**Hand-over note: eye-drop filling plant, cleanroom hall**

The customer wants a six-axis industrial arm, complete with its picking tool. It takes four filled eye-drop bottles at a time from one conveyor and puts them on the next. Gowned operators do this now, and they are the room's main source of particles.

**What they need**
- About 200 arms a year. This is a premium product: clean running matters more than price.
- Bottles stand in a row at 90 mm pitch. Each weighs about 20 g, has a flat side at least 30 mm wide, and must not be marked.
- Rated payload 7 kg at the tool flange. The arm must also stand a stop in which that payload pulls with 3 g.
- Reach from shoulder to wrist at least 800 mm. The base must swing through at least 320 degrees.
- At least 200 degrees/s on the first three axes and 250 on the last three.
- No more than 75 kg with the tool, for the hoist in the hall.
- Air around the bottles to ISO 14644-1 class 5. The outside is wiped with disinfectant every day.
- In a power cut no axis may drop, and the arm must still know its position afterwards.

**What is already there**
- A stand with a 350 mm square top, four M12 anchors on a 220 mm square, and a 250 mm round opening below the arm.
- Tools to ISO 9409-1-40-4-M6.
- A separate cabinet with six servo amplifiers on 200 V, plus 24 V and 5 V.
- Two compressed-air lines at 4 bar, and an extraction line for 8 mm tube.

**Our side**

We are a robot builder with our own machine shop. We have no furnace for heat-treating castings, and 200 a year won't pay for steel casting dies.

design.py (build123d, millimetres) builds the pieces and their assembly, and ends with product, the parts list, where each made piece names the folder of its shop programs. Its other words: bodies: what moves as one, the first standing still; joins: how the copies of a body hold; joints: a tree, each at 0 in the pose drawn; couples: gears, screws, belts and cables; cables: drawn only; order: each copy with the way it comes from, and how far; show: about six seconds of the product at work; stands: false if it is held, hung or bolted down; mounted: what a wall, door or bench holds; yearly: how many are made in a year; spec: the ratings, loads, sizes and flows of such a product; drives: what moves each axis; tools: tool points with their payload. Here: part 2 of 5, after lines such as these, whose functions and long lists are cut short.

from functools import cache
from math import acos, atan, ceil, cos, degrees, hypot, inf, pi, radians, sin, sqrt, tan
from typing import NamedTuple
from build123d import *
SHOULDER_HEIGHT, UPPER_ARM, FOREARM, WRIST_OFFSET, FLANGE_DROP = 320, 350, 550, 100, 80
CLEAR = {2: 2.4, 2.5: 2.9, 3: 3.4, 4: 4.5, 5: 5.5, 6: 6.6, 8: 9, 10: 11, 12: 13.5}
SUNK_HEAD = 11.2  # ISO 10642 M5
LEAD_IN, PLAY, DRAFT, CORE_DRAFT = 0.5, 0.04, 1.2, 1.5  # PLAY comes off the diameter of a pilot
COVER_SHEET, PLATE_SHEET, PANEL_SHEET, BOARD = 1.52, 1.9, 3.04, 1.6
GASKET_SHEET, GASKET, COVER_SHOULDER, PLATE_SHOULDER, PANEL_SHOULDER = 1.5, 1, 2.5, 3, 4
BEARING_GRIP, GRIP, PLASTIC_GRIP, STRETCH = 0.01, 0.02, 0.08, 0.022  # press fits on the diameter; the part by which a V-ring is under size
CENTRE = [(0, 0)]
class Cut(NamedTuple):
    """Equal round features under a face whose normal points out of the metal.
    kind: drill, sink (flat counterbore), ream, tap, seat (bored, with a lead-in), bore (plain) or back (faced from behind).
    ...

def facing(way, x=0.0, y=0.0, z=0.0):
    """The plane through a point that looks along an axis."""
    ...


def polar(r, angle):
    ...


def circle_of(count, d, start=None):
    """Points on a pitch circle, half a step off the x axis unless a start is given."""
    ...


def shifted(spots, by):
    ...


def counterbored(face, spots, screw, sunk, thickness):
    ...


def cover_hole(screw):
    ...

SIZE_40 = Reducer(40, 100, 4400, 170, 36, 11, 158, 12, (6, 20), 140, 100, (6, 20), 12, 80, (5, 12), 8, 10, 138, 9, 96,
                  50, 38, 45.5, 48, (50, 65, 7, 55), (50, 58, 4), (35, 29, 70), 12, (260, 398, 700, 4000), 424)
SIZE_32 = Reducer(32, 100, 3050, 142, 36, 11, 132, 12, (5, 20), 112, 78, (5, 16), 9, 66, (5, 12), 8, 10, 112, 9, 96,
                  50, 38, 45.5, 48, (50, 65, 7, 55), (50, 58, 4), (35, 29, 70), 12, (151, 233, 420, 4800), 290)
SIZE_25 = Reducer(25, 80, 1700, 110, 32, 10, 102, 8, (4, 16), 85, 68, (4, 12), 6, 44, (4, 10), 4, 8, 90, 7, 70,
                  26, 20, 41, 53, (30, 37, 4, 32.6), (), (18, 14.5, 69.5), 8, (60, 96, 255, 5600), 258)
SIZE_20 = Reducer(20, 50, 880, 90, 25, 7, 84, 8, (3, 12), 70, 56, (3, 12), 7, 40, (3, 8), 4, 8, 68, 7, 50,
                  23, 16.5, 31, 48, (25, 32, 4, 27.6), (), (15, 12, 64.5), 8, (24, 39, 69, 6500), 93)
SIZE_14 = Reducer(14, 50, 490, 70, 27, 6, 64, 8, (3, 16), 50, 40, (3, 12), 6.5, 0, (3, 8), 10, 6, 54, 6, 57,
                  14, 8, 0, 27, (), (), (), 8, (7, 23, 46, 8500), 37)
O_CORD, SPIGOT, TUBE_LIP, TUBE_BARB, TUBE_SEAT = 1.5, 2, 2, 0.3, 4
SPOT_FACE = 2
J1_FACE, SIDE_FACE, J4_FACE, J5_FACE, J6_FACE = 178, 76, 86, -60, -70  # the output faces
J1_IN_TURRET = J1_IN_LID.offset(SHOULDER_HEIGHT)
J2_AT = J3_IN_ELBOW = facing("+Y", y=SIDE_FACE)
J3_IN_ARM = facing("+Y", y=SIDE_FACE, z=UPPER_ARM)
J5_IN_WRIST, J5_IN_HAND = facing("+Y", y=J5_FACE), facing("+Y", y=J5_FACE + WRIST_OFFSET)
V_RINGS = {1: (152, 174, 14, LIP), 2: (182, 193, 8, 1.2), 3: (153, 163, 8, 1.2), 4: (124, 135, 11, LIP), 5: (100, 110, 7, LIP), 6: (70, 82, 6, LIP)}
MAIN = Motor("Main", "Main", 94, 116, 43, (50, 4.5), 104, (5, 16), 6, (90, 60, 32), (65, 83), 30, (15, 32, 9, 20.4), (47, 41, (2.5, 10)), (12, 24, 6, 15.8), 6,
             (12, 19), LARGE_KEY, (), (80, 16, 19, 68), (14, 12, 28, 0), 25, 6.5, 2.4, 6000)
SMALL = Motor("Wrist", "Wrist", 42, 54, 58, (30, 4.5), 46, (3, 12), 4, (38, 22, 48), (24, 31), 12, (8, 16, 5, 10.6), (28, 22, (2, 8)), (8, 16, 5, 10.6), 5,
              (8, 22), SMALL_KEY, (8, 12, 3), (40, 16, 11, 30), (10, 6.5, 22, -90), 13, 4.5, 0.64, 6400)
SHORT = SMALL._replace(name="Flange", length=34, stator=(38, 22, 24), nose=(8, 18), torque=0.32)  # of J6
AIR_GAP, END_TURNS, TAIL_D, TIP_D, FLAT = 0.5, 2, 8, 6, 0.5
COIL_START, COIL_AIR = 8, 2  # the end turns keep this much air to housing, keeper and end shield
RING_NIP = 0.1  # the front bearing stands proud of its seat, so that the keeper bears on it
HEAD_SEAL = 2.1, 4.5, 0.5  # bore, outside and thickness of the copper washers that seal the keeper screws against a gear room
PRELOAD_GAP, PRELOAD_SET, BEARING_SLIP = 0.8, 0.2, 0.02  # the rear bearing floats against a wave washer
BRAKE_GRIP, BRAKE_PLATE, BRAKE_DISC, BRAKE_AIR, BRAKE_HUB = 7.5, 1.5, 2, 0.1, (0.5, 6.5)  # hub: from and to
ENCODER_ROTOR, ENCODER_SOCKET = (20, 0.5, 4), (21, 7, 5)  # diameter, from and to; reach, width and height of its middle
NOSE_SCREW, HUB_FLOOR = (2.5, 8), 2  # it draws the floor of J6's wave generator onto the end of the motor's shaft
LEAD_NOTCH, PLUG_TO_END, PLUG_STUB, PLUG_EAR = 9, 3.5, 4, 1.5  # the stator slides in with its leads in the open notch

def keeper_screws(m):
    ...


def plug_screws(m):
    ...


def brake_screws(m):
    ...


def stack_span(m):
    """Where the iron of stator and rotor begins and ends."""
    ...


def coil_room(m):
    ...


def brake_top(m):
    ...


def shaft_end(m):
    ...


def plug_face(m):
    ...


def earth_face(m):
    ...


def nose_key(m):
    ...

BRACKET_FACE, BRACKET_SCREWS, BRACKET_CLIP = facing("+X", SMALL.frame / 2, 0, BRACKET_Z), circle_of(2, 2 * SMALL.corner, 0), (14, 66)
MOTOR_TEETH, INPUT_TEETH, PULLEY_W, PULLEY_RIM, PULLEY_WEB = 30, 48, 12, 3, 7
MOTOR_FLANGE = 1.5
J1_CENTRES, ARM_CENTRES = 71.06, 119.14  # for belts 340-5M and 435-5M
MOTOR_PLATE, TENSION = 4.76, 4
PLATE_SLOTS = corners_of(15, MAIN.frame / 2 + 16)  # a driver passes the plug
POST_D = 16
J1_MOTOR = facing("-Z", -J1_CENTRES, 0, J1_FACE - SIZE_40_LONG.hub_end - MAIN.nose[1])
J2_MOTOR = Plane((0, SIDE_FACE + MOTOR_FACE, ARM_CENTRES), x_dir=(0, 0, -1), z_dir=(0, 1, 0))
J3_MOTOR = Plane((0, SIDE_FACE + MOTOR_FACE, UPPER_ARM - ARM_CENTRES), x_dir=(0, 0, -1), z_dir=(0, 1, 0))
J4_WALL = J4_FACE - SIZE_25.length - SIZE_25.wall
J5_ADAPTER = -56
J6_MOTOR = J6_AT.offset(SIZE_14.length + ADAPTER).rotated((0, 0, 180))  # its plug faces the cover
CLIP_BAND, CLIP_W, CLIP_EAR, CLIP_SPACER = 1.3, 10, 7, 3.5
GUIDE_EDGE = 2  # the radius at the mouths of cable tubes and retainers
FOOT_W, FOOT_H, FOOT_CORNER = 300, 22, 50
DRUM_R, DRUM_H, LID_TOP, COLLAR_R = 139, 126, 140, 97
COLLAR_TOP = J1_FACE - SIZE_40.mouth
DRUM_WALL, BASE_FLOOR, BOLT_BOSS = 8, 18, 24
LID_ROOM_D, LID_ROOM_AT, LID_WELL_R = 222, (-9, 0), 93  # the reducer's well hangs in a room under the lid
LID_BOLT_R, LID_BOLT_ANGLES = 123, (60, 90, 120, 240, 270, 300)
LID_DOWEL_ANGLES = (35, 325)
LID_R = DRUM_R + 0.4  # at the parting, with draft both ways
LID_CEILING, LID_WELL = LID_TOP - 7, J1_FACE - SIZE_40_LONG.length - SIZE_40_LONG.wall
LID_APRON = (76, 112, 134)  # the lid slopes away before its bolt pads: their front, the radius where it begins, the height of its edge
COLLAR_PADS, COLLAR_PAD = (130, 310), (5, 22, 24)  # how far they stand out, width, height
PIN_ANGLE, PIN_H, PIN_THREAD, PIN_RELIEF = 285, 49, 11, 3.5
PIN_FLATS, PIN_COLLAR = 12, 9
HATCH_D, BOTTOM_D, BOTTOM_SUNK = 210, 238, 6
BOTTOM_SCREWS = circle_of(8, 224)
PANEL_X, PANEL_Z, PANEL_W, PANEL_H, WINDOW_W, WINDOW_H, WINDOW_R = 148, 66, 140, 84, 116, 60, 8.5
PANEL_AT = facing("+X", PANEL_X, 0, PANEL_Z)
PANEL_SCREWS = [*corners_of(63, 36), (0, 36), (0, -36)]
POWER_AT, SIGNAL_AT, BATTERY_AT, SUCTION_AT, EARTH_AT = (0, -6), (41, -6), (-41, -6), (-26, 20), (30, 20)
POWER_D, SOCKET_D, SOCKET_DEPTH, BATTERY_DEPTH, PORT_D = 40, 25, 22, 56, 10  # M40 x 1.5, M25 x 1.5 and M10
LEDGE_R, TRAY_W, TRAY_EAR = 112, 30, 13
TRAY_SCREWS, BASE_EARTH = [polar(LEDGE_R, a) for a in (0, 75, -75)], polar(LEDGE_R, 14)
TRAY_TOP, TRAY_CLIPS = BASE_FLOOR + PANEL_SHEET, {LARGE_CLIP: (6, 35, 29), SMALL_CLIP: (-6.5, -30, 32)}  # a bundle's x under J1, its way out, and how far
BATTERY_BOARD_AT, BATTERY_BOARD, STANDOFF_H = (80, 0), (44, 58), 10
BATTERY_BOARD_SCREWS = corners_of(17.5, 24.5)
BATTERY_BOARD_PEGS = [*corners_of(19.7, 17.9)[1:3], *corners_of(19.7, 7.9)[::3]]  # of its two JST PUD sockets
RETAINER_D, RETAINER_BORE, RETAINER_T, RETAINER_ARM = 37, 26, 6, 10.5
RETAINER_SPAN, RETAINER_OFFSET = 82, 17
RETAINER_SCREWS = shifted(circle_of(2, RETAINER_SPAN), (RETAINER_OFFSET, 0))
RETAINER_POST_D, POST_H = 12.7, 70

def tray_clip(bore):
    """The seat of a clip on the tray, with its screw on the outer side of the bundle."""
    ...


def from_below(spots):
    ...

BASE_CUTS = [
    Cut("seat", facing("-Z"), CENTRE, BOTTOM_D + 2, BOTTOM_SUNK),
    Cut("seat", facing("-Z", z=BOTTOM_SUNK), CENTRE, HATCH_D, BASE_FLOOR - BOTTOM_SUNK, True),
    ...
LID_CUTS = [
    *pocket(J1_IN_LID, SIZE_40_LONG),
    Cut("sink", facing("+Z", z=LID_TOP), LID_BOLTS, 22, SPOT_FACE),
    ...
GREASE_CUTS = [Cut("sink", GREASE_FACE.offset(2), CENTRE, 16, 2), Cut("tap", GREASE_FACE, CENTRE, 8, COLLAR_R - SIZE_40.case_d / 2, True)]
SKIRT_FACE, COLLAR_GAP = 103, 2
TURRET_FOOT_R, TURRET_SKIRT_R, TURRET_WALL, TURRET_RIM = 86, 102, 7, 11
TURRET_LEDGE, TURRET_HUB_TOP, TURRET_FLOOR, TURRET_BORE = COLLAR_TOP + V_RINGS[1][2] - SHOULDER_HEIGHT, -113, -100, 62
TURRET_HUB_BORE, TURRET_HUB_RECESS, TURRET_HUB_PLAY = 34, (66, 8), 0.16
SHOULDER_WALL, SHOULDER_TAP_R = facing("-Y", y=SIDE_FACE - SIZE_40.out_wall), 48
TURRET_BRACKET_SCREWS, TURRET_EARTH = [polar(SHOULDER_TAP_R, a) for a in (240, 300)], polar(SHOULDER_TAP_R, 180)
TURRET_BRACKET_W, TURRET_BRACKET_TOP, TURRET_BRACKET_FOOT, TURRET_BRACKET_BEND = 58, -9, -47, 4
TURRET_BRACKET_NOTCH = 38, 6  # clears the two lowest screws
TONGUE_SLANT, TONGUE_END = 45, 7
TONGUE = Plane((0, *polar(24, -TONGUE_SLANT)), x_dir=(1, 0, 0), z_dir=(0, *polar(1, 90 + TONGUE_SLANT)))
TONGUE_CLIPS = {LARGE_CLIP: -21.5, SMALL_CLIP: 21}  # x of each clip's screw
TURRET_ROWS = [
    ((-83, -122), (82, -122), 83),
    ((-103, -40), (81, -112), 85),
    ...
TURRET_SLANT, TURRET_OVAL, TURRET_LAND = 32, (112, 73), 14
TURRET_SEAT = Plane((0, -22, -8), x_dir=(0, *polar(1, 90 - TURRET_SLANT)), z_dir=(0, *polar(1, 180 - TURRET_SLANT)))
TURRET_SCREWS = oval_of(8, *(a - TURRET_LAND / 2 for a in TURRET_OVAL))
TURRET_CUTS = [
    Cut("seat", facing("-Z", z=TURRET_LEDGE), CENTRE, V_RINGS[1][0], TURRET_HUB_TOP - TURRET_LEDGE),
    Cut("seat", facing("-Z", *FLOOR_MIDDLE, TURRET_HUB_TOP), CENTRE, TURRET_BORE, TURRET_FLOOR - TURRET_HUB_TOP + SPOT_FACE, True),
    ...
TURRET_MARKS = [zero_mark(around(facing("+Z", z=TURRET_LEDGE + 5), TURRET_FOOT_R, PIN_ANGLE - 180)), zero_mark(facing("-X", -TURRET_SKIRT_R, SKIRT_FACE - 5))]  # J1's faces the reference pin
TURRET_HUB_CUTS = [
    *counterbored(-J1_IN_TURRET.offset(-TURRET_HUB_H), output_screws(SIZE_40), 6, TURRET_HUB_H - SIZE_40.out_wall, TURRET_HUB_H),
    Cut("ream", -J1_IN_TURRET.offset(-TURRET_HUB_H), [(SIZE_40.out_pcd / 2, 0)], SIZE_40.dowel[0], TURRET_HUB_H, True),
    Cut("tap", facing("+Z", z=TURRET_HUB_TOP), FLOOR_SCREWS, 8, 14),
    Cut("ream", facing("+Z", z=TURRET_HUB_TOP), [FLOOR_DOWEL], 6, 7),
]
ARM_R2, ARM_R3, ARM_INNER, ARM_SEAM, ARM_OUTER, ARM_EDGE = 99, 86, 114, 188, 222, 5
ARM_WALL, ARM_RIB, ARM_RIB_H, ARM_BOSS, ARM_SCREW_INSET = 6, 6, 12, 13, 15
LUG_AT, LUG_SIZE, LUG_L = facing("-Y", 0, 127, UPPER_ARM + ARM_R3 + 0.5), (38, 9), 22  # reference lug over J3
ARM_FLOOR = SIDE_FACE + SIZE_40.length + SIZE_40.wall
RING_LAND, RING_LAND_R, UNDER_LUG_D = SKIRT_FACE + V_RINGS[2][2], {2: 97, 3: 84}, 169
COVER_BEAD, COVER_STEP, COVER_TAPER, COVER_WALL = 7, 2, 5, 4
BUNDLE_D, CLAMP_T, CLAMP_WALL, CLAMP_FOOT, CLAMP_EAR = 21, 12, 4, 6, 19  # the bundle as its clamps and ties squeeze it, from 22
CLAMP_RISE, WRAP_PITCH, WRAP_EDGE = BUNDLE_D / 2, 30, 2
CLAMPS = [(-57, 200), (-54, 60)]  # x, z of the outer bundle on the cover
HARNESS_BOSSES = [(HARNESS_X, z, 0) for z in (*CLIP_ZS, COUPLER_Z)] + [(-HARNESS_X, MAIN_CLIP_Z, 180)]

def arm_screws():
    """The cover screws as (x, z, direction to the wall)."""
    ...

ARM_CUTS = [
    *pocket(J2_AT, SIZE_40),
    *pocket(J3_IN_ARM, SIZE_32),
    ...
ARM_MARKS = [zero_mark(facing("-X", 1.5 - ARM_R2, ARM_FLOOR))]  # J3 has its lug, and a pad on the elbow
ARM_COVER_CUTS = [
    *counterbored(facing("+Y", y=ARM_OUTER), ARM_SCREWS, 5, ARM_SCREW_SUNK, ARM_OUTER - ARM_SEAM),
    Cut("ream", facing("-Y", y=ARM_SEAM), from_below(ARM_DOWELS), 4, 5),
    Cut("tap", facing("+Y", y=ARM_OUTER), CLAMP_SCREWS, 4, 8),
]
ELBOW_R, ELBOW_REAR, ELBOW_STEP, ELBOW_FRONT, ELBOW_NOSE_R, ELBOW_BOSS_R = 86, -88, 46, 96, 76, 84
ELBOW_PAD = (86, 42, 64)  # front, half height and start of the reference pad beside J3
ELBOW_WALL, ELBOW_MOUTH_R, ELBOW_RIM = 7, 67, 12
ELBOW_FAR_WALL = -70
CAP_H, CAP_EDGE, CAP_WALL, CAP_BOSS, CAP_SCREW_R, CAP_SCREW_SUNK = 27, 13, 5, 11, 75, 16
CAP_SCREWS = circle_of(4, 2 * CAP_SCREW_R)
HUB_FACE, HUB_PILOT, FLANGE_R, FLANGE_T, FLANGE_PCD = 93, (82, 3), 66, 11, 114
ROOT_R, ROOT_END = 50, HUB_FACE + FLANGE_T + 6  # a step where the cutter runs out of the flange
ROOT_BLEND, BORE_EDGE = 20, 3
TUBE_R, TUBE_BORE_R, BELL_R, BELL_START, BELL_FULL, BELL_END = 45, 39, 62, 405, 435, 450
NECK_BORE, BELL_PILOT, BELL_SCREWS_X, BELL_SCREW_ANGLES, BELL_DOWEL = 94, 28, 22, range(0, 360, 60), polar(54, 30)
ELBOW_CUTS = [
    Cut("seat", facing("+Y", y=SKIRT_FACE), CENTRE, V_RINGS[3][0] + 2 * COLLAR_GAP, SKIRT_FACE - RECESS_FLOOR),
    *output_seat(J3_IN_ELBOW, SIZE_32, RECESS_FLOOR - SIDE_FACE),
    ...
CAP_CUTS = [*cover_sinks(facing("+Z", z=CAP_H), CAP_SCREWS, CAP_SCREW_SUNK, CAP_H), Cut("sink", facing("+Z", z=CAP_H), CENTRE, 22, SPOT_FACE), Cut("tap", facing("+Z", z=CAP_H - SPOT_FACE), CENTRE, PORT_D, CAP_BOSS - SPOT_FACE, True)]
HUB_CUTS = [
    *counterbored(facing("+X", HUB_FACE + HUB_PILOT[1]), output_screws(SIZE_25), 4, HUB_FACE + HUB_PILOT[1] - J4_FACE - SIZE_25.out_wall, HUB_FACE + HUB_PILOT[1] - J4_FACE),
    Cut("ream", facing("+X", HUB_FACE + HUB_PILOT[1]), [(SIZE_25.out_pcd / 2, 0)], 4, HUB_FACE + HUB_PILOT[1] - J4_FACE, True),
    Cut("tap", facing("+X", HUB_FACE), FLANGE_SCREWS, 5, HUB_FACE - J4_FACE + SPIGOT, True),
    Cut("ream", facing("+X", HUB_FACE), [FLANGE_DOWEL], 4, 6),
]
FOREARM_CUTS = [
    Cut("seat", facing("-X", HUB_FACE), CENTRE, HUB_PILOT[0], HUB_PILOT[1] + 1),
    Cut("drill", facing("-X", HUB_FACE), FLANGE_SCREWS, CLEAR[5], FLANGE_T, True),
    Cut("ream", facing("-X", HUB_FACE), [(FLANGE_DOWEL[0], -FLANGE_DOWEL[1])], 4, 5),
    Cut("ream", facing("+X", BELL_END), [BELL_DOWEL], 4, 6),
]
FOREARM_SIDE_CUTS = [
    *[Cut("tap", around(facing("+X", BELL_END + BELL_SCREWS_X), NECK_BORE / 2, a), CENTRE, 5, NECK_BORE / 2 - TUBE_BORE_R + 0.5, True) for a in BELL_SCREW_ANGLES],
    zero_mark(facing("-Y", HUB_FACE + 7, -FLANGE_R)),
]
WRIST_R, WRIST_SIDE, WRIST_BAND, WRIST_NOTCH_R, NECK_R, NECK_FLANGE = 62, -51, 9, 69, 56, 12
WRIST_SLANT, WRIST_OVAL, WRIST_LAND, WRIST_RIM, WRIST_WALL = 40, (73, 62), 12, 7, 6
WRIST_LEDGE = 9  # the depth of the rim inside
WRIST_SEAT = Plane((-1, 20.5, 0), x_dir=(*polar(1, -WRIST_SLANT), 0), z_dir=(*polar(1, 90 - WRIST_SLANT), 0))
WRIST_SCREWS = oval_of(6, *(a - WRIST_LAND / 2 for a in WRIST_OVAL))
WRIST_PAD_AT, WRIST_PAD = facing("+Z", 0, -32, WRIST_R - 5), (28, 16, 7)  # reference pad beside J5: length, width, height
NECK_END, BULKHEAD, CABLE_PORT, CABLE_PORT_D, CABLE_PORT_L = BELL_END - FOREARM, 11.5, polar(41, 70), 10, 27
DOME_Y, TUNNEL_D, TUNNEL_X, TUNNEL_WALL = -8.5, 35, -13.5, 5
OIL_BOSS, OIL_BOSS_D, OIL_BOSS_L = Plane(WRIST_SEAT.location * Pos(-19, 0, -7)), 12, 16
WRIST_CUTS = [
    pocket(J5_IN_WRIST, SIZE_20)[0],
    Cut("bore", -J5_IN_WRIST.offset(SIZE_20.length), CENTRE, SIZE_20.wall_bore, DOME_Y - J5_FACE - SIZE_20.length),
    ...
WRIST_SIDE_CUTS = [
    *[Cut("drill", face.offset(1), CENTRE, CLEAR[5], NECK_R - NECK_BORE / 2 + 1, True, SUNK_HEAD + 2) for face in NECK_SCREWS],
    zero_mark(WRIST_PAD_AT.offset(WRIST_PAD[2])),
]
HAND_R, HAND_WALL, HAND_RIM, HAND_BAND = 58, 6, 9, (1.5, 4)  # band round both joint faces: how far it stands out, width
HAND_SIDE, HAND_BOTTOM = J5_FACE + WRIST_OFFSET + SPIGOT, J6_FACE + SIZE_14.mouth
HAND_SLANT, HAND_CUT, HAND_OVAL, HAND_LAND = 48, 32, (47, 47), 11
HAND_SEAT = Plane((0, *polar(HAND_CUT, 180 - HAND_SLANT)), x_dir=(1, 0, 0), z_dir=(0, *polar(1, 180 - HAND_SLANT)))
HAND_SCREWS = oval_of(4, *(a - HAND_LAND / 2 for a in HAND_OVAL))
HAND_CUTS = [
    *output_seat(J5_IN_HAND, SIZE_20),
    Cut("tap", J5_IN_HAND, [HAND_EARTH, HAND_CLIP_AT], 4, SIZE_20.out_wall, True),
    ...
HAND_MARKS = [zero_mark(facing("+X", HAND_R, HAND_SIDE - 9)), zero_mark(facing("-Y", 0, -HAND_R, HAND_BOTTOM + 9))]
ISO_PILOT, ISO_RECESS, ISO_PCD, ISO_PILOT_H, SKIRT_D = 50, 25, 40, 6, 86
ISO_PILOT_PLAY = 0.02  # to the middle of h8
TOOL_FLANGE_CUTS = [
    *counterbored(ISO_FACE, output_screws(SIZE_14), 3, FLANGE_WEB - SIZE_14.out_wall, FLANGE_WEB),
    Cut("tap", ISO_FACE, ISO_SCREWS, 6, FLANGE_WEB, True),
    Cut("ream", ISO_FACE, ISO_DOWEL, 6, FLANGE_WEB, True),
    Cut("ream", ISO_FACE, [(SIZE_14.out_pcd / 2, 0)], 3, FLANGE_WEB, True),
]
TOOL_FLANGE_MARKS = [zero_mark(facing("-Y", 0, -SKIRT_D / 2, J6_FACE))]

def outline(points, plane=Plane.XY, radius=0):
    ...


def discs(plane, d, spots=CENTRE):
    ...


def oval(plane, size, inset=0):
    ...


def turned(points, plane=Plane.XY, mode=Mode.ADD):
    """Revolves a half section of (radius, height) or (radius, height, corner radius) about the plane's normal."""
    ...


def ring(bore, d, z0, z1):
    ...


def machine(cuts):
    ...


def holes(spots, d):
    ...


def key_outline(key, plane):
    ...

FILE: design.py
def keyway(key, shaft_d, z0, z1):
    """Cuts a hub's keyway on +x."""
    with Locations((0, 0, z0)):
        Box(shaft_d / 2 + key[3], key[0], z1 - z0, align=(Align.MIN, Align.CENTER, Align.MIN), mode=Mode.SUBTRACT)


def lobed(plane, room, lobes, width, radius):
    """A room less the bosses that stand at (x, y) and run out to its wall in a direction."""
    with BuildSketch(plane) as sketch:
        add(room)
        for x, y, way in lobes:
            with Locations(Pos(x, y) * Rot(0, 0, way) * Pos(20, 0)):
                SlotCenterToCenter(40, width, mode=Mode.SUBTRACT)
        offset(amount=-radius)
        offset(amount=radius)
    return sketch.sketch


def drafted(sketch, depth, angle, edge=0, way=None):
    """A sketch drawn out with draft, its far edge rounded."""
    way = Vector(way) if way else sketch.faces()[0].normal_at()
    with BuildPart() as part:
        extrude(sketch, depth, dir=way)
        draft([f for f in part.faces() if abs(f.normal_at().dot(way)) < 0.01], Plane(sketch.faces()[0].center(), z_dir=way), angle)
        if edge:
            fillet(part.faces().sort_by(Axis((0, 0, 0), way))[-1].edges(), edge)
    return part.part


# ================================================================ base
def foot_outline(z):
    a, b = FOOT_W / 2, FOOT_W / 2 - FOOT_CORNER
    return outline([(a, -b), (a, b), (b, a), (-b, a), (-a, b), (-a, -b), (-b, -a), (b, -a)], facing("+Z", z=z), 10)


def lid_bosses():
    return [(*polar(LID_BOLT_R, a), a) for a in LID_BOLT_ANGLES + LID_DOWEL_ANGLES]


@cache
def base_casting():
    flare = (DRUM_H - FOOT_H) * tan(radians(DRAFT))
    with BuildPart() as part:
        add(drafted(foot_outline(0), FOOT_H, DRAFT, 2))
        turned([(0, 1), (DRUM_R + flare + 4, 1), (DRUM_R + flare + 4, FOOT_H), (DRUM_R + flare, FOOT_H, 2), (DRUM_R, DRUM_H), (0, DRUM_H)])
        with BuildSketch(facing("+Z", PANEL_X - 23, 0, 1)):  # pad for the connector panel
            RectangleRounded(54, PANEL_W + 6, 4)
        extrude(amount=PANEL_Z + PANEL_H / 2 + 2, taper=DRAFT)
        split(bisect_by=PANEL_AT, keep=Keep.BOTTOM)
        room = lobed(facing("-Z", z=DRUM_H), discs(Plane.XY, 2 * (DRUM_R - DRUM_WALL)), lid_bosses(), BOLT_BOSS, 6.5)
        add(drafted(room, DRUM_H - BASE_FLOOR, CORE_DRAFT, 3), mode=Mode.SUBTRACT)
    return part.part


def panel_window():
    with BuildSketch(PANEL_AT) as sketch:
        RectangleRounded(WINDOW_W, WINDOW_H, WINDOW_R)
    return sketch.sketch


WINDOW_DEPTH = 36


def make_base():
    with BuildPart() as part:
        add(base_casting())
        extrude(panel_window(), -WINDOW_DEPTH, mode=Mode.SUBTRACT)
        machine(BASE_CUTS)
    return part.part


def posts(motor, floor):
    """Four drafted posts under a motor plate, rising this far from their floor."""
    root = POST_D / 2 + floor * tan(radians(2))
    for x, y in PLATE_SLOTS:
        top = Plane(motor.offset(-MOTOR_PLATE).location * Pos(x, y))
        turned([(0, 0), (POST_D / 2, 0), (root, -floor, 3), (root + 4, -floor), (root + 4, -floor - 1), (0, -floor - 1)], top)


@cache
def lid_casting():
    front, slope, edge = LID_APRON
    under, collar = [(0, DRUM_H), (LID_R - 0.2, DRUM_H), (LID_R, LID_CEILING)], [(COLLAR_R + 0.5, LID_TOP, 4), (COLLAR_R - 0.5, COLLAR_TOP), (0, COLLAR_TOP)]
    with BuildPart() as apron:
        turned([(slope - 5, LID_TOP + 1), (LID_R + 1, edge), (LID_R + 1, LID_TOP + 1)])
        split(bisect_by=Plane((-front, 0, LID_TOP), z_dir=(-1, 0, 1)))
    with BuildPart() as part:
        turned([*under, (LID_R - 0.2, LID_TOP, 3), *collar])
        add(apron.part, mode=Mode.SUBTRACT)
        for angle in COLLAR_PADS:
            with BuildSketch(facing("+Z", *polar(COLLAR_R, angle), LID_TOP - 1), mode=Mode.PRIVATE) as pad:
                RectangleRounded(2 * COLLAR_PAD[0], COLLAR_PAD[1], 3, rotation=angle)
            add(drafted(pad.sketch, COLLAR_PAD[2], 2, 1.5))
        add(drafted(discs(facing("+Z", z=DRUM_H), LID_ROOM_D, [LID_ROOM_AT]), LID_CEILING - DRUM_H, 3, 3), mode=Mode.SUBTRACT)
        turned([(0, LID_WELL), (LID_WELL_R - 0.5, LID_WELL, 3), (LID_WELL_R, LID_CEILING, 3), (LID_WELL_R + 4, LID_CEILING), (LID_WELL_R + 4, LID_CEILING + 1), (0, LID_CEILING + 1)])
        for _, y in PLATE_SLOTS[1:3]:  # webs join the motor's posts to the well
            with BuildSketch(facing("-Z", -J1_CENTRES, y, LID_CEILING), mode=Mode.PRIVATE) as web:
                SlotCenterToCenter(2 * PLATE_SLOTS[0][0], POST_D)
            add(drafted(web.sketch, LID_CEILING - LID_WELL + 2, 3))
        posts(J1_MOTOR, LID_CEILING - J1_MOTOR.origin.Z - MOTOR_PLATE)
    return part.part


def make_base_lid():
    with BuildPart() as part:
        add(lid_casting())
        machine(LID_CUTS + GREASE_CUTS)
    return part.part


REFERENCE_PIN = [(0, -PIN_THREAD), (3.2, -PIN_THREAD), (4, 0.8 - PIN_THREAD), (4, 0), (7, 0), (7, 7), (4.5, 9), (3.5, PIN_H - LEAD_IN), (3, PIN_H), (0, PIN_H)]


def make_reference_pin():
    with BuildPart() as part:
        turned(REFERENCE_PIN)
        with PolarLocations(PIN_FLATS / 2, 2):
            Box(2, PIN_FLATS, PIN_COLLAR, align=(Align.MIN, Align.CENTER, Align.MIN), mode=Mode.SUBTRACT)
    return part.part


BOARD_POSTS = shifted(BATTERY_BOARD_SCREWS, BATTERY_BOARD_AT)
TRAY_CUTS = [Cut("tap", facing("+Z", z=PANEL_SHEET), [tuple(tray_clip(bore).position)[:2] for bore in TRAY_CLIPS], 4, PANEL_SHEET, True)]


def tray_blank():
    (x, y), (front, wide), ear, back = TRAY_SCREWS[1], BOARD_POSTS[0], TRAY_EAR / 2, RETAINER_OFFSET - 8
    side = [(LEDGE_R + ear, ear), (front + 5, ear), (front + 5, wide + ear), (back + TRAY_W, wide + ear), (x + ear, y + ear), (x - ear, y + ear), (back, RETAINER_SPAN / 2)]
    with BuildSketch() as sketch:
        add(outline(side + from_below(side)[::-1], radius=4))
        holes(TRAY_SCREWS + RETAINER_SCREWS, CLEAR[4])
        holes(BOARD_POSTS, 4.2)  # for M3 clinch standoffs
    return sketch.sketch


def make_harness_tray():
    with BuildPart() as part:
        extrude(tray_blank(), PANEL_SHEET)
        machine(TRAY_CUTS)
    return part.part


def make_bottom_cover():
    with BuildPart() as part:
        with BuildSketch():
            Circle(BOTTOM_D / 2)
            holes(BOTTOM_SCREWS, cover_hole(4))
        extrude(amount=PLATE_SHEET)
    return part.part


def make_bottom_gasket():
    with BuildPart() as part:
        with BuildSketch():
            Circle(BOTTOM_D / 2)
            holes(CENTRE, HATCH_D + 2)
            holes(BOTTOM_SCREWS, cover_hole(4))
        extrude(amount=GASKET_SHEET)
    return part.part


PANEL_CUTS = [Cut("tap", facing("+Z", z=PANEL_SHEET), [EARTH_AT], 4, PANEL_SHEET, True)]


def panel_blank():
    with BuildSketch() as sketch:
        RectangleRounded(PANEL_W, PANEL_H, 6)
        holes(PANEL_SCREWS, cover_hole(4))
        holes([POWER_AT], POWER_D + 0.4)
        holes([SIGNAL_AT, BATTERY_AT], SOCKET_D + 0.4)
        holes([SUCTION_AT], PORT_D + 0.4)
    return sketch.sketch


def make_connector_panel():
    with BuildPart() as part:
        extrude(panel_blank(), PANEL_SHEET)
        machine(PANEL_CUTS)
    return part.part


def make_panel_gasket():
    with BuildPart() as part:
        with BuildSketch():
            RectangleRounded(PANEL_W, PANEL_H, 6)
            RectangleRounded(WINDOW_W, WINDOW_H, WINDOW_R, mode=Mode.SUBTRACT)
            holes(PANEL_SCREWS, cover_hole(4))
        extrude(amount=GASKET_SHEET)
    return part.part


def retainer_blank():
    with BuildSketch() as sketch:
        Circle(RETAINER_D / 2)
        for x, y in RETAINER_SCREWS:
            SlotCenterPoint((x / 2, y / 2), (x, y), RETAINER_ARM)
        fillet([v for v in sketch.vertices() if abs(v.Y) > 1 and hypot(v.X, v.Y) < RETAINER_D / 2 + 1], 4)
        holes(CENTRE, RETAINER_BORE)
        holes(RETAINER_SCREWS, CLEAR[4])
    return sketch.sketch


def make_cable_retainer():
    with BuildPart() as part:
        extrude(retainer_blank(), RETAINER_T)
        fillet([e for e in part.edges().filter_by(GeomType.CIRCLE) if abs(2 * e.radius - RETAINER_BORE) < 0.01], GUIDE_EDGE)
    return part.part


POST_CUTS = [Cut("tap", facing("+Z", z=POST_H), CENTRE, 4, 10), Cut("tap", facing("-Z"), CENTRE, 4, 10)]


def make_retainer_post():
    with BuildPart() as part:
        extrude(discs(Plane.XY, RETAINER_POST_D), POST_H)
        machine(POST_CUTS)
    return part.part


# ================================================================ turret
def fan(wall):
    """The turret's flowing body, this far inside its skin: two halves of elliptic section between the foot and the shoulder."""
    sides, ends = [], []
    for side in (1, -1):
        net = []
        for outer, inner, half in TURRET_ROWS:
            a, b = Vector(0, *outer), Vector(0, *inner)
            step, out = (b - a).normalized() * wall, Vector(2 * side * (half - wall), 0, 0)
            net.append([a + step, a + step + out, b - step + out, b - step])
        sides.append(Face.make_bezier_surface(net, [HALF_ELLIPSE] * len(net)))
        ends.append([Edge.make_bezier(*row, weights=HALF_ELLIPSE) for row in (net[0], net[-1])])
    return Solid(Shell([*sides, *(Face(Wire(pair)) for pair in zip(*ends))]))


HALF_ELLIPSE = [1, 1 / 3, 1 / 3, 1]


@cache
def turret_skin():
    neck, shoulder = TURRET_ROWS[0][0][1], TURRET_ROWS[-1][0][0]
    with BuildPart() as part:
        add(fan(0))
        split(bisect_by=TURRET_SEAT, keep=Keep.BOTTOM)
        turned([(0, TURRET_LEDGE), (TURRET_FOOT_R, TURRET_LEDGE), (TURRET_FOOT_R, neck, 4), (TURRET_FOOT_R - 8, neck + 8), (0, neck + 8)])
        turned([(0, shoulder - 8), (TURRET_SKIRT_R - 6, shoulder - 8), (TURRET_SKIRT_R, shoulder - 2, 4), (TURRET_SKIRT_R, SKIRT_FACE), (0, SKIRT_FACE)], facing("+Y"))
    return part.part


@cache
def turret_room():
    with BuildPart() as part:
        add(fan(TURRET_WALL))
        split(bisect_by=facing("+Z", z=TURRET_FLOOR + SPOT_FACE), keep=Keep.TOP)
        split(bisect_by=TURRET_SEAT.offset(-TURRET_RIM), keep=Keep.BOTTOM)
        split(bisect_by=J2_AT.offset(-SIZE_40.out_wall - SPOT_FACE), keep=Keep.BOTTOM)
        extrude(oval(TURRET_SEAT, TURRET_OVAL, TURRET_LAND), -TURRET_RIM - 1)
    return part.part


def make_turret():
    with BuildPart() as part:
        add(turret_skin())
        add(turret_room(), mode=Mode.SUBTRACT)
        machine(TURRET_CUTS + TURRET_MARKS)
    return part.part


def turret_hub_section():
    r, seat, bore, recess = (V_RINGS[1][0] - TURRET_HUB_PLAY) / 2, SIZE_40.out_d / 2, TURRET_HUB_BORE / 2, TURRET_HUB_RECESS[0] / 2
    face, top = J1_IN_TURRET.origin.Z, TURRET_HUB_TOP
    low, roof = face - SPIGOT, face + TURRET_HUB_RECESS[1]
    return [(bore, roof), (recess, roof), (recess, face), (seat, face), (seat, low + LEAD_IN), (seat + LEAD_IN, low), (r - LEAD_IN, low), (r, low + LEAD_IN), (r, top - 1), (r - 1, top), (bore + 1, top), (bore, top - 1)]


def make_turret_hub():
    with BuildPart() as part:
        turned(turret_hub_section())
        machine(TURRET_HUB_CUTS)
    return part.part


TURRET_BRACKET_CUTS = [Cut("tap", TONGUE, [(x, 0) for x in TONGUE_CLIPS.values()], 4, PANEL_SHEET, True)]


def turret_bracket_side(inset=0):
    """The corners (y, z) of the bracket's outer face, or this far inside it: foot, both bends, tip."""
    wall, top, tongue = SHOULDER_WALL.origin.Y - inset, TURRET_BRACKET_TOP - inset, TONGUE.offset(-inset)
    tip = tongue.from_local_coords((0, -TONGUE_END))
    return [(wall, TURRET_BRACKET_FOOT), (wall, top), (tip.Y + (top - tip.Z) / tan(radians(TONGUE_SLANT)), top), (tip.Y, tip.Z)]


def turret_bracket_holes(plane):
    with BuildSketch(plane) as sketch:
        with Locations((0, TURRET_BRACKET_FOOT)):
            RectangleRounded(TURRET_BRACKET_NOTCH[0], 2 * TURRET_BRACKET_NOTCH[1], 5)
        with Locations(*TURRET_BRACKET_SCREWS):
            Circle(CLEAR[4] / 2)
    return sketch.sketch


def make_turret_bracket():
    outer, inner = turret_bracket_side(), turret_bracket_side(PANEL_SHEET)
    with BuildPart() as part:
        with BuildSketch(Plane.YZ) as side:
            add(outline(outer + inner[::-1]))
            for corners, radius in ((inner, TURRET_BRACKET_BEND), (outer, TURRET_BRACKET_BEND + PANEL_SHEET)):
                fillet([side.vertices().sort_by_distance((*corner, 0))[0] for corner in corners[1:3]], radius)
        extrude(amount=TURRET_BRACKET_W / 2, both=True)
        extrude(turret_bracket_holes(SHOULDER_WALL), PANEL_SHEET, mode=Mode.SUBTRACT)
        machine(TURRET_BRACKET_CUTS)
    return part.part


def oval_plate(size, screws, screw, thickness, land=0):
    """A flat oval cover or, with a land, its gasket."""
    with BuildPart() as part:
        with BuildSketch():
            Ellipse(*size)
            if land:
                Ellipse(size[0] - land, size[1] - land, mode=Mode.SUBTRACT)
            holes(screws, cover_hole(screw))
        extrude(amount=thickness)
    return part.part


def make_turret_cover():
    return oval_plate(TURRET_OVAL, TURRET_SCREWS, 4, COVER_SHEET)


def make_turret_gasket():
    return oval_plate(TURRET_OVAL, TURRET_SCREWS, 4, GASKET_SHEET, TURRET_LAND)


# ================================================================ upper arm
def arm_outline(plane, inset=0):
    """The upper arm seen from the side. Its length runs up the sketch, or down it on a plane that looks along +y."""
    up = -1 if plane.z_dir.Y > 0 else 1
    r2, r3, lean = ARM_R2 - inset, ARM_R3 - inset, 90 - degrees(acos((ARM_R2 - ARM_R3) / UPPER_ARM))
    (x2, z2), (x3, z3) = polar(r2, lean), polar(r3, lean)
    z2, z3 = up * z2, up * (UPPER_ARM + z3)
    with BuildSketch(plane) as sketch:
        with BuildLine():
            ThreePointArc((-x2, z2), (0, -up * r2), (x2, z2))
            Line((x2, z2), (x3, z3))
            ThreePointArc((x3, z3), (0, up * (UPPER_ARM + r3)), (-x3, z3))
            Line((-x3, z3), (-x2, z2))
        make_face()
    return sketch.sketch


def arm_room(plane, inset, bosses=()):
    up = -1 if plane.z_dir.Y > 0 else 1
    flat = plane.to_local_coords(arm_outline(plane, inset))
    return lobed(plane, flat, [(x, up * z, up * way) for x, z, way in (*arm_screws(), *bosses)], ARM_BOSS, 5.5)


def lug_outline(plane, more=0):
    with BuildSketch(plane) as sketch:
        RectangleRounded(LUG_SIZE[0] + more, LUG_SIZE[1] + more, 3)
    return sketch.sketch

@cache
def arm_casting():
    seam, floor = facing("-Y", y=ARM_SEAM), facing("+Y", y=ARM_FLOOR - 1, z=UPPER_ARM / 2)
    with BuildPart() as part:
        add(drafted(arm_outline(seam), ARM_SEAM - ARM_INNER, DRAFT, ARM_EDGE))
        add(drafted(lug_outline(LUG_AT), LUG_L, CORE_DRAFT, 1.5))
        for joint, at in ((2, J2_AT), (3, J3_IN_ARM)):
            r, rim, land, root = V_RINGS[joint][0] / 2, RING_LAND_R[joint], RING_LAND - SIDE_FACE, ARM_INNER + ARM_EDGE - SIDE_FACE
            turned([(0, SIZE_40.mouth), (r - LEAD_IN, SIZE_40.mouth), (r, SIZE_40.mouth + LEAD_IN), (r, land), (rim, land), (rim + 0.2, root), (0, root)], at)
        add(drafted(arm_room(seam, ARM_WALL, HARNESS_BOSSES), ARM_SEAM - ARM_FLOOR, CORE_DRAFT, 3), mode=Mode.SUBTRACT)
        with BuildSketch(floor) as ribs:
            Rectangle(ARM_R2 + ARM_R3 - ARM_WALL - 2, ARM_RIB)
            with Locations(*[(s * PLATE_SLOTS[0][1], 0) for s in (1, -1)]):
                Rectangle(ARM_RIB, UPPER_ARM - 2 * (ARM_CENTRES - PLATE_SLOTS[0][0]))
        add(drafted(ribs.sketch, ARM_RIB_H, 2))
        for motor in (J2_MOTOR, J3_MOTOR):
            posts(motor, motor.origin.Y - MOTOR_PLATE - ARM_FLOOR)
    return part.part


def make_upper_arm():
    with BuildPart() as part:
        add(arm_casting())
        turned(ring(V_RINGS[3][1], UNDER_LUG_D, SIZE_40.mouth, RING_LAND - SIDE_FACE), J3_IN_ARM, Mode.SUBTRACT)
        machine(ARM_CUTS + ARM_MARKS)
    return part.part


@cache
def arm_cover_casting():
    rim, height = facing("+Y", y=ARM_SEAM), ARM_OUTER - ARM_SEAM
    with BuildPart() as room:
        add(drafted(arm_room(rim, ARM_WALL + 1), height - COVER_WALL, 3, 3))
        for x, z in CLAMPS:
            with BuildSketch(facing("-Y", x - CLAMP_EAR, ARM_OUTER - 1, z), mode=Mode.PRIVATE) as pad:
                SlotCenterToCenter(4 * CLAMP_EAR, ARM_BOSS)
            add(drafted(pad.sketch, 12, 5, 2), mode=Mode.SUBTRACT)
    with BuildPart() as part:
        add(drafted(arm_outline(rim, -1), COVER_BEAD, 3, 2))
        add(drafted(arm_outline(rim, COVER_STEP), height, COVER_TAPER, ARM_EDGE))
        add(room.part, mode=Mode.SUBTRACT)
    return part.part


def make_arm_cover():
    with BuildPart() as part:
        add(arm_cover_casting())
        machine(ARM_COVER_CUTS)
    return part.part


CLAMP_CUTS = [Cut("drill", facing("+Y", 0, CLAMP_FOOT, CLAMP_T / 2), circle_of(2, 2 * CLAMP_EAR, 0), CLEAR[4], CLAMP_FOOT, True)]


def clamp_blank():
    with BuildSketch() as sketch:
        SlotCenterToCenter(2 * CLAMP_RISE, BUNDLE_D + 2 * CLAMP_WALL, rotation=90)
        RectangleRounded(2 * CLAMP_EAR + CLAMP_T, 2 * CLAMP_FOOT, 1.5)
        SlotCenterToCenter(2 * CLAMP_RISE, BUNDLE_D, rotation=90, mode=Mode.SUBTRACT)
        split(bisect_by=Plane.XZ, keep=Keep.BOTTOM)
    return sketch.sketch


def make_bundle_clamp():
    with BuildPart() as part:
        extrude(clamp_blank(), CLAMP_T)
        machine(CLAMP_CUTS)
    return part.part


# ================================================================ elbow and forearm
@cache
def elbow_skin():
    front, half, start = ELBOW_PAD
    with BuildPart() as part:
        turned([(0, ELBOW_REAR), (ELBOW_R, ELBOW_REAR), (ELBOW_R, ELBOW_STEP, 2), (ELBOW_R - 3, ELBOW_STEP + 2), (ELBOW_R - 3, ELBOW_FRONT - 24, 40), (ELBOW_NOSE_R, ELBOW_FRONT), (0, ELBOW_FRONT)], facing("+X"))
        turned(ring(0, 2 * ELBOW_BOSS_R, 1, SKIRT_FACE), facing("+Y"))
        with BuildSketch(Plane.XY):
            with Locations((front, start)):
                RectangleRounded(44, SKIRT_FACE - 1 - start, 3, align=(Align.MAX, Align.MIN))
        extrude(amount=half, both=True, taper=DRAFT)
    return part.part


@cache
def elbow_room():
    r, front = ELBOW_R - ELBOW_WALL, J4_WALL - SPOT_FACE
    with BuildPart() as part:
        turned([(0, ELBOW_REAR), (ELBOW_MOUTH_R, ELBOW_REAR), (ELBOW_MOUTH_R, ELBOW_REAR + ELBOW_RIM, 3), (r, ELBOW_REAR + ELBOW_RIM + 10, 5), (r, front, 14), (0, front)], facing("+X"))
        split(bisect_by=J3_IN_ELBOW.offset(-SIZE_32.out_wall - SPOT_FACE), keep=Keep.BOTTOM)
        split(bisect_by=facing("+Y", y=ELBOW_FAR_WALL), keep=Keep.TOP)
    return part.part


def make_elbow():
    with BuildPart() as part:
        add(elbow_skin())
        add(elbow_room(), mode=Mode.SUBTRACT)
        machine(ELBOW_CUTS)
    return part.part


@cache
def cap_casting():
    with BuildPart() as part:
        turned([(0, 0), (ELBOW_R, 0), (ELBOW_R - 1, CAP_H, CAP_EDGE), (0, CAP_H)])
        room = lobed(Plane.XY, discs(Plane.XY, 2 * (ELBOW_R - ELBOW_WALL)), [(*polar(CAP_SCREW_R - 3, a), a) for a in (45, 135, 225, 315)], 14, 5)
        add(drafted(room, CAP_H - CAP_WALL, 4, 3), mode=Mode.SUBTRACT)
        turned([(0, CAP_H - CAP_BOSS), (11, CAP_H - CAP_BOSS), (13, CAP_H - CAP_WALL, 3), (18, CAP_H - CAP_WALL), (18, CAP_H - 1), (0, CAP_H - 1)])  # boss for the inlet filter
    return part.part


def make_elbow_cap():
    with BuildPart() as part:
        add(cap_casting())
        machine(CAP_CUTS)
    return part.part


def make_elbow_gasket():
    with BuildPart() as part:
        with BuildSketch():
            Circle(ELBOW_R)
            holes(CENTRE, 2 * ELBOW_MOUTH_R)
            holes(CAP_SCREWS, cover_hole(4))
        extrude(amount=GASKET_SHEET)
    return part.part


def forearm_hub_section():
    r, seat, pilot = V_RINGS[4][0] / 2, SIZE_25.out_d / 2, (HUB_PILOT[0] - PLAY) / 2
    back, top, bore = J4_FACE - SPIGOT, HUB_FACE + HUB_PILOT[1], SIZE_25.out_bore / 2
    return [(bore, J4_FACE), (seat, J4_FACE), (seat, back + LEAD_IN), (seat + LEAD_IN, back), (r - LEAD_IN, back), (r, back + LEAD_IN), (r, HUB_FACE), (pilot, HUB_FACE), (pilot, top - LEAD_IN), (pilot - LEAD_IN, top), (bore + 1, top), (bore, top - 1)]


def make_forearm_hub():
    with BuildPart() as part:
        turned(forearm_hub_section(), facing("+X"))
        machine(HUB_CUTS)
    return part.part


FOREARM_SKIN = [(FLANGE_R, HUB_FACE + FLANGE_T, 1), (ROOT_R, HUB_FACE + FLANGE_T), (ROOT_R, ROOT_END, 5), (TUBE_R, ROOT_END + ROOT_BLEND, 100), (TUBE_R, BELL_START, 30), (BELL_R, BELL_FULL, 12)]


def make_forearm():
    pilot, end = (NECK_BORE - PLAY) / 2, BELL_END + BELL_PILOT
    with BuildPart() as part:
        turned([(TUBE_BORE_R, HUB_FACE), (FLANGE_R, HUB_FACE), *FOREARM_SKIN, (BELL_R, BELL_END), (pilot, BELL_END), (pilot, end - LEAD_IN), (pilot - LEAD_IN, end), (TUBE_BORE_R + BORE_EDGE, end), (TUBE_BORE_R, end - BORE_EDGE)], facing("+X"))
        machine(FOREARM_CUTS + FOREARM_SIDE_CUTS)
    return part.part


# ================================================================ wrist
@cache
def wrist_skin():
    band, rim = facing("+Y", y=WRIST_SIDE + WRIST_BAND), WRIST_SEAT.offset(-WRIST_RIM)
    with BuildPart() as part:
        turned([(0, NECK_END), (BELL_R, NECK_END), (BELL_R, NECK_END + NECK_FLANGE - 2, 2), (NECK_R, NECK_END + NECK_FLANGE + 2, 3), (NECK_R, -25), (0, -25)], facing("+X"))
        split(bisect_by=WRIST_SEAT.offset(-2), keep=Keep.BOTTOM)
        loft([oval(band, (WRIST_R - 1, WRIST_R - 1)).face(), oval(rim, WRIST_OVAL).face()], ruled=True)
        extrude(oval(rim, WRIST_OVAL), WRIST_RIM)
        turned([(0, WRIST_SIDE), (WRIST_R, WRIST_SIDE), (WRIST_R, WRIST_SIDE + WRIST_BAND), (WRIST_R - 6, WRIST_SIDE + WRIST_BAND + 1), (0, WRIST_SIDE + WRIST_BAND + 1)], facing("+Y"))
        turned(ring(0, 2 * WRIST_NOTCH_R, -WRIST_R, WRIST_SIDE), facing("+Y"), Mode.SUBTRACT)
        turned(ring(0, V_RINGS[5][0], J5_FACE + SIZE_20.mouth, WRIST_SIDE), facing("+Y"))
        with BuildSketch(WRIST_PAD_AT, mode=Mode.PRIVATE) as pad:
            RectangleRounded(*WRIST_PAD[:2], 4)
        add(drafted(pad.sketch, WRIST_PAD[2], 10, 1))
    return part.part


def gear_dome():
    dome, tunnel, floor = SIZE_20.wall_bore / 2 + WRIST_WALL, TUNNEL_D / 2 + TUNNEL_WALL, J5_FACE + SIZE_20.length
    with BuildPart() as part:
        with BuildSketch(facing("+X", J5_ADAPTER)):
            Circle(tunnel)
            Rectangle(-floor, 2 * tunnel, align=(Align.MAX, Align.CENTER))
        extrude(amount=TUNNEL_X - J5_ADAPTER + TUNNEL_WALL - LEAD_IN)
        turned([(0, floor), (dome, floor), (dome, DOME_Y + WRIST_WALL, 3), (0, DOME_Y + WRIST_WALL)], facing("+Y"))
        extrude(discs(OIL_BOSS, OIL_BOSS_D), -OIL_BOSS_L)
        split(bisect_by=WRIST_SEAT.offset(-1), keep=Keep.BOTTOM)
    return part.part


@cache
def wrist_room():
    band, rim = facing("+Y", y=WRIST_SIDE + WRIST_BAND), WRIST_SEAT.offset(-WRIST_RIM)
    with BuildPart() as part:
        loft([oval(band, (WRIST_R, WRIST_R), WRIST_WALL + 2).face(), oval(rim, WRIST_OVAL, WRIST_WALL + 3).face()], ruled=True)
        split(bisect_by=J5_IN_WRIST.offset(SIZE_20.length + SIZE_20.wall), keep=Keep.TOP)
        split(bisect_by=WRIST_SEAT.offset(-WRIST_LEDGE), keep=Keep.BOTTOM)
        extrude(oval(WRIST_SEAT, WRIST_OVAL, WRIST_LAND), -WRIST_LEDGE - 1)
        split(bisect_by=facing("+X", J5_ADAPTER + BULKHEAD), keep=Keep.TOP)
        add(gear_dome(), mode=Mode.SUBTRACT)
    return part.part


def make_wrist_housing():
    with BuildPart() as part:
        add(wrist_skin())
        add(wrist_room(), mode=Mode.SUBTRACT)
        machine(WRIST_CUTS + WRIST_SIDE_CUTS)
    return part.part


def make_wrist_cover():
    return oval_plate(WRIST_OVAL, WRIST_SCREWS, 3, COVER_SHEET)


def make_wrist_gasket():
    return oval_plate(WRIST_OVAL, WRIST_SCREWS, 3, GASKET_SHEET, WRIST_LAND)


def knuckle(r, side, bottom, seat):
    """A barrel about J6 that turns over a ball into a barrel about J5, cut off at the slanted seat."""
    with BuildPart() as part:
        with BuildSketch() as half:
            Circle(r)
            split(bisect_by=Plane.XZ, keep=Keep.TOP)
        revolve(half.sketch, Axis((0, 0, 0), (-1, 0, 0)), 90)
        extrude(half.sketch, bottom)
        extrude(Rot(-90, 0, 0) * half.sketch, side)
        Box(2 * r, side, -bottom, align=(Align.CENTER, Align.MIN, Align.MAX))
        split(bisect_by=seat, keep=Keep.BOTTOM)
    return part.part


@cache
def hand_skin():
    proud, wide = HAND_BAND
    with BuildPart() as part:
        add(knuckle(HAND_R, HAND_SIDE, HAND_BOTTOM, HAND_SEAT))
        for joint, length in ((facing("-Y", y=HAND_SIDE), HAND_BOTTOM), (facing("+Z", z=HAND_BOTTOM), HAND_SIDE)):
            with BuildPart() as band:
                with BuildSketch(joint):
                    with Locations((0, length)):
                        SlotCenterToCenter(2 * abs(length), 2 * (HAND_R + proud), rotation=90)
                extrude(amount=wide + 2 * proud)
                chamfer(band.faces().sort_by(Axis(joint.origin, joint.z_dir))[-1].edges(), 2 * proud)
        split(bisect_by=facing("-Y", y=HAND_SIDE))
        split(bisect_by=facing("+Z", z=HAND_BOTTOM))
    return part.part


@cache
def hand_room():
    with BuildPart() as part:
        add(knuckle(HAND_R - HAND_WALL, HAND_SIDE - SPIGOT - SIZE_20.out_wall - SPOT_FACE, J6_MOTOR.origin.Z + SIZE_14.wall, HAND_SEAT.offset(-HAND_RIM)))
        extrude(discs(HAND_SEAT, 2 * (HAND_OVAL[0] - HAND_LAND)), -HAND_RIM - 1)
    return part.part


def make_wrist_body():
    with BuildPart() as part:
        add(hand_skin())
        add(hand_room(), mode=Mode.SUBTRACT)
        machine(HAND_CUTS + HAND_MARKS)
    return part.part


def make_body_cover():
    return oval_plate(HAND_OVAL, HAND_SCREWS, 3, COVER_SHEET)


def make_body_gasket():
    return oval_plate(HAND_OVAL, HAND_SCREWS, 3, GASKET_SHEET, HAND_LAND)


def tool_flange_section():
    face, skirt, top = -FLANGE_DROP, HAND_BOTTOM - V_RINGS[6][2], HAND_BOTTOM - 1
    recess, pilot, rim, hub, seat = ISO_RECESS / 2, (ISO_PILOT - ISO_PILOT_PLAY) / 2, SKIRT_D / 2, V_RINGS[6][0] / 2, SIZE_14.out_d / 2
    return [(0, face + ISO_PILOT_H), (recess, face + ISO_PILOT_H), (recess, face + LEAD_IN), (recess + LEAD_IN, face), (pilot - LEAD_IN, face), (pilot, face + LEAD_IN), (pilot, face + ISO_PILOT_H),
            (rim - LEAD_IN, face + ISO_PILOT_H), (rim, face + ISO_PILOT_H + LEAD_IN), (rim, skirt - LEAD_IN), (rim - LEAD_IN, skirt), (hub, skirt), (hub, top - LEAD_IN), (hub - LEAD_IN, top),
            (seat + LEAD_IN, top), (seat, top - LEAD_IN), (seat, J6_FACE), (0, J6_FACE)]


def make_tool_flange():
    with BuildPart() as part:
        turned(tool_flange_section())
        machine(TOOL_FLANGE_CUTS + TOOL_FLANGE_MARKS)
    return part.part


# ================================================================ motors
def motor_frame(m, z=0):
    with BuildSketch(Plane.XY.offset(z)) as sketch:
        Rectangle(m.frame, m.frame)
        Circle(m.corner_d / 2, mode=Mode.INTERSECT)
    return sketch.sketch


def bearing_lip(bearing):
    return round((bearing[1] + bearing[3]) / 2)


def motor_screws(m):
    return circle_of(4, m.pcd)


def side_taps(m, face, spots, d, off_middle):
    """Threads through a side of the housing."""
    return Cut("tap", face, spots, d, ceil((m.frame - sqrt(m.stator[0] ** 2 - (2 * off_middle + d) ** 2)) / 2), True)


def keeper_holes(m):
    d, face, wall = m.keeper[2][0], facing("-Z", z=-m.pilot[1]), m.pilot[1] + m.wall - RING_NIP
    sink, hole = counterbored(face, keeper_screws(m), d, d + HEAD_SEAL[2] * bool(m.seal), wall)
    return [sink._replace(d=ceil(HEAD_SEAL[1])) if m.seal else sink, hole]


def housing_cuts(m):
    (seat, stack_end), floor, d, high = stack_span(m), m.wall - RING_NIP, m.screw[0], m.pilot[1]
    return [
        Cut("seat", facing("+Z", z=m.length), CENTRE, m.stator[0], m.length - seat),
        Cut("bore", facing("+Z", z=seat), CENTRE, coil_room(m)[1], seat - floor),
        Cut("seat", facing("+Z", z=floor), CENTRE, m.front[1] - BEARING_GRIP, m.front[2] - RING_NIP),
        Cut("bore", facing("+Z", z=m.length), [(0, (m.frame + m.stator[0]) / 4)], LEAD_NOTCH, m.length - stack_end),
        Cut("tap", facing("+Z", z=m.length), motor_screws(m), d, m.screw[1] - m.shield - SPIGOT + 1.5),
        Cut("seat", facing("-Z", z=-high), CENTRE, m.seal[1] if m.seal else bearing_lip(m.front), high + m.wall - m.front[2], True),
        *keeper_holes(m),
        Cut("tap", facing("-Z"), motor_screws(m), d, d + 4.5),
        side_taps(m, plug_face(m), plug_screws(m), 2, m.plug[2] / 2),
        side_taps(m, earth_face(m), CENTRE, 3, m.corner),
        *[side_taps(m, BRACKET_FACE, BRACKET_SCREWS, 3, m.corner)] * (m is SMALL),
    ]


def motor_housing(m):
    pilot, high = (m.pilot[0] - PLAY) / 2, m.pilot[1]
    with BuildPart() as part:
        extrude(motor_frame(m), m.length)
        turned([(0, -high), (pilot - LEAD_IN, -high), (pilot, LEAD_IN - high), (pilot, 0), (0, 0)])
        machine(housing_cuts(m))
    return part.part


def make_main_motor_housing():
    return motor_housing(MAIN)


def make_wrist_motor_housing():
    return motor_housing(SMALL)


def make_flange_motor_housing():
    return motor_housing(SHORT)


def keeper_cuts(m):
    return [Cut("tap", facing("+Z", z=COVER_SHEET), keeper_screws(m), m.keeper[2][0], COVER_SHEET, True)]


def keeper_blank(m):
    with BuildSketch() as sketch:
        Circle(m.keeper[0] / 2)
        holes(CENTRE, bearing_lip(m.front))
    return sketch.sketch


def bearing_keeper(m):
    with BuildPart() as part:
        extrude(keeper_blank(m), COVER_SHEET)
        machine(keeper_cuts(m))
    return part.part


def make_main_bearing_keeper():
    return bearing_keeper(MAIN)


def make_wrist_bearing_keeper():
    return bearing_keeper(SMALL)


def shield_cuts(m):
    floor = m.rear[2] + PRELOAD_GAP - SPIGOT
    return [
        Cut("seat", facing("-Z", z=-SPIGOT), CENTRE, m.rear[1] + BEARING_SLIP, m.rear[2] + PRELOAD_GAP),
        Cut("bore", facing("-Z", z=floor), CENTRE, bearing_lip(m.rear), m.shield - floor, True),
        Cut("bore", facing("-Z", z=-SPIGOT), [(0, SPIGOT - m.stator[0] / 2)], LEAD_NOTCH, SPIGOT),
        Cut("drill", facing("-Z"), motor_screws(m), CLEAR[m.screw[0]], m.shield + SPIGOT, True),
        Cut("seat", facing("+Z", z=m.shield + SPIGOT), CENTRE, m.brake[0], SPIGOT),
        Cut("tap", facing("+Z", z=m.shield), brake_screws(m), 3, m.shield, True),
    ]


def end_shield(m):
    """It lies on the housing at z = 0. Its spigot is hollowed round the end turns, and a recess in its back centres the brake."""
    spigot = (m.stator[0] - PLAY) / 2
    with BuildPart() as part:
        extrude(motor_frame(m), m.shield + SPIGOT)
        turned([(0, -SPIGOT), (spigot - LEAD_IN, -SPIGOT), (spigot, LEAD_IN - SPIGOT), (spigot, 0), (0, 0)])
        turned(ring(*coil_room(m), -SPIGOT, 0), mode=Mode.SUBTRACT)
        machine(shield_cuts(m))
    return part.part


def make_main_end_shield():
    return end_shield(MAIN)


def make_wrist_end_shield():
    return end_shield(SMALL)


def shaft_steps(m):
    """The shaft from nose to tail: diameter, and where it ends. The bearing seats are ground to k5; the last shoulder sets the encoder's gap."""
    (r0, r1), rear = stack_span(m), m.length - SPIGOT
    steps = [(m.nose[0], PULLEY_W + MOTOR_FLANGE - m.nose[1]), (m.front[0], m.wall), (int(m.front[3]), COIL_START), (m.rotor_bore + 3, r0), (m.rotor_bore, r1 + 1),
             (int(m.rear[3]), rear), (m.rear[0], rear + m.rear[2] + 1), (TAIL_D, brake_top(m) + ENCODER_ROTOR[1]), (TIP_D, shaft_end(m))]
    return [a for a, b in zip(steps, steps[1:] + [(0, 0)]) if a[0] != b[0]]


def shaft_section(m):
    steps, edge = shaft_steps(m), 0.3
    points, start = [(0, -m.nose[1])], -m.nose[1]
    for before, (d, end), after in zip([(0, 0)] + steps, steps, steps[1:] + [(0, 0)]):
        points += [(d / 2 - edge, start), (d / 2, start + edge)] if before[0] < d else [(d / 2, start)]
        points += [(d / 2, end - edge), (d / 2 - edge, end)] if after[0] < d else [(d / 2, end)]
        start = end
    return [*points, (0, start)]


def tail_flats(m):
    """The flats on +x for the brake hub and for the encoder: the shaft's diameter, and where the flat begins."""
    return (TAIL_D, m.length + m.shield + BRAKE_HUB[0]), (TIP_D, brake_top(m) + ENCODER_ROTOR[1])


def nose_cuts(m):
    return [Cut("tap", facing("-Z", z=-m.nose[1]), CENTRE, NOSE_SCREW[0], NOSE_SCREW[1] - HUB_FLOOR + 1)] * (m is SHORT)


def motor_shaft(m):
    with BuildPart() as part:
        turned(shaft_section(m))
        for d, start in tail_flats(m):
            with Locations((d / 2 - FLAT, 0, start)):
                Box(1, d, shaft_end(m) - start, align=(Align.MIN, Align.CENTER, Align.MIN), mode=Mode.SUBTRACT)
        extrude(key_outline(m.key, nose_key(m)), m.key[0], mode=Mode.SUBTRACT)
        machine(nose_cuts(m))
    return part.part


def make_main_motor_shaft():
    return motor_shaft(MAIN)


def make_wrist_motor_shaft():
    return motor_shaft(SMALL)


def make_flange_motor_shaft():
    return motor_shaft(SHORT)


BRACKET_CUTS = [Cut("tap", facing("+Z", z=PANEL_SHEET), [BRACKET_CLIP], 4, PANEL_SHEET, True)]


def bracket_blank():
    (x, y), wide, edge = BRACKET_CLIP, SMALL.corner, CLIP_W / 2
    with BuildSketch() as sketch:
        add(outline([(-wide - edge, -edge), (x + edge, -edge), (x + edge, y + edge), (x - edge, y + edge), (-wide - edge, edge)], radius=3))
        holes(BRACKET_SCREWS, CLEAR[3])
    return sketch.sketch


def make_harness_bracket():
    with BuildPart() as part:
        extrude(bracket_blank(), PANEL_SHEET)
        machine(BRACKET_CUTS)
    return part.part


def make_battery_board():
    with BuildPart() as part:
        with BuildSketch():
            Rectangle(*BATTERY_BOARD)
            holes(BATTERY_BOARD_SCREWS, 3.2)
            holes(BATTERY_BOARD_PEGS, 1.65)
        extrude(amount=BOARD)
    return part.part


# The heads lie flush, so that the belt passes under them
MOTOR_PLATE_CUTS = [Cut("drill", facing("-Z"), motor_screws(MAIN), CLEAR[5], MOTOR_PLATE, True, SUNK_HEAD)]


def motor_plate_blank():
    (x, y), half, (_, corner) = PLATE_SLOTS[0], MAIN.frame / 2, motor_screws(MAIN)[0]
    side = [(half, -corner), (half, corner), (x + 6, y + 8), (-x - 6, y + 8)]  # cut back, to clear the base's wall and the arm's bosses
    with BuildSketch() as sketch:
        add(outline(side + [(-a, -b) for a, b in side], radius=4))
        holes(CENTRE, MAIN.pilot[0] + 0.4)
        with Locations(*PLATE_SLOTS):
            SlotCenterToCenter(TENSION, CLEAR[5], mode=Mode.SUBTRACT)
    return sketch.sketch


def make_motor_plate():
    """Of aluminium, and bedded in heat paste: it leads the motor's heat into the casting."""
    with BuildPart() as part:
        extrude(motor_plate_blank(), MOTOR_PLATE)
        machine(MOTOR_PLATE_CUTS)
    return part.part
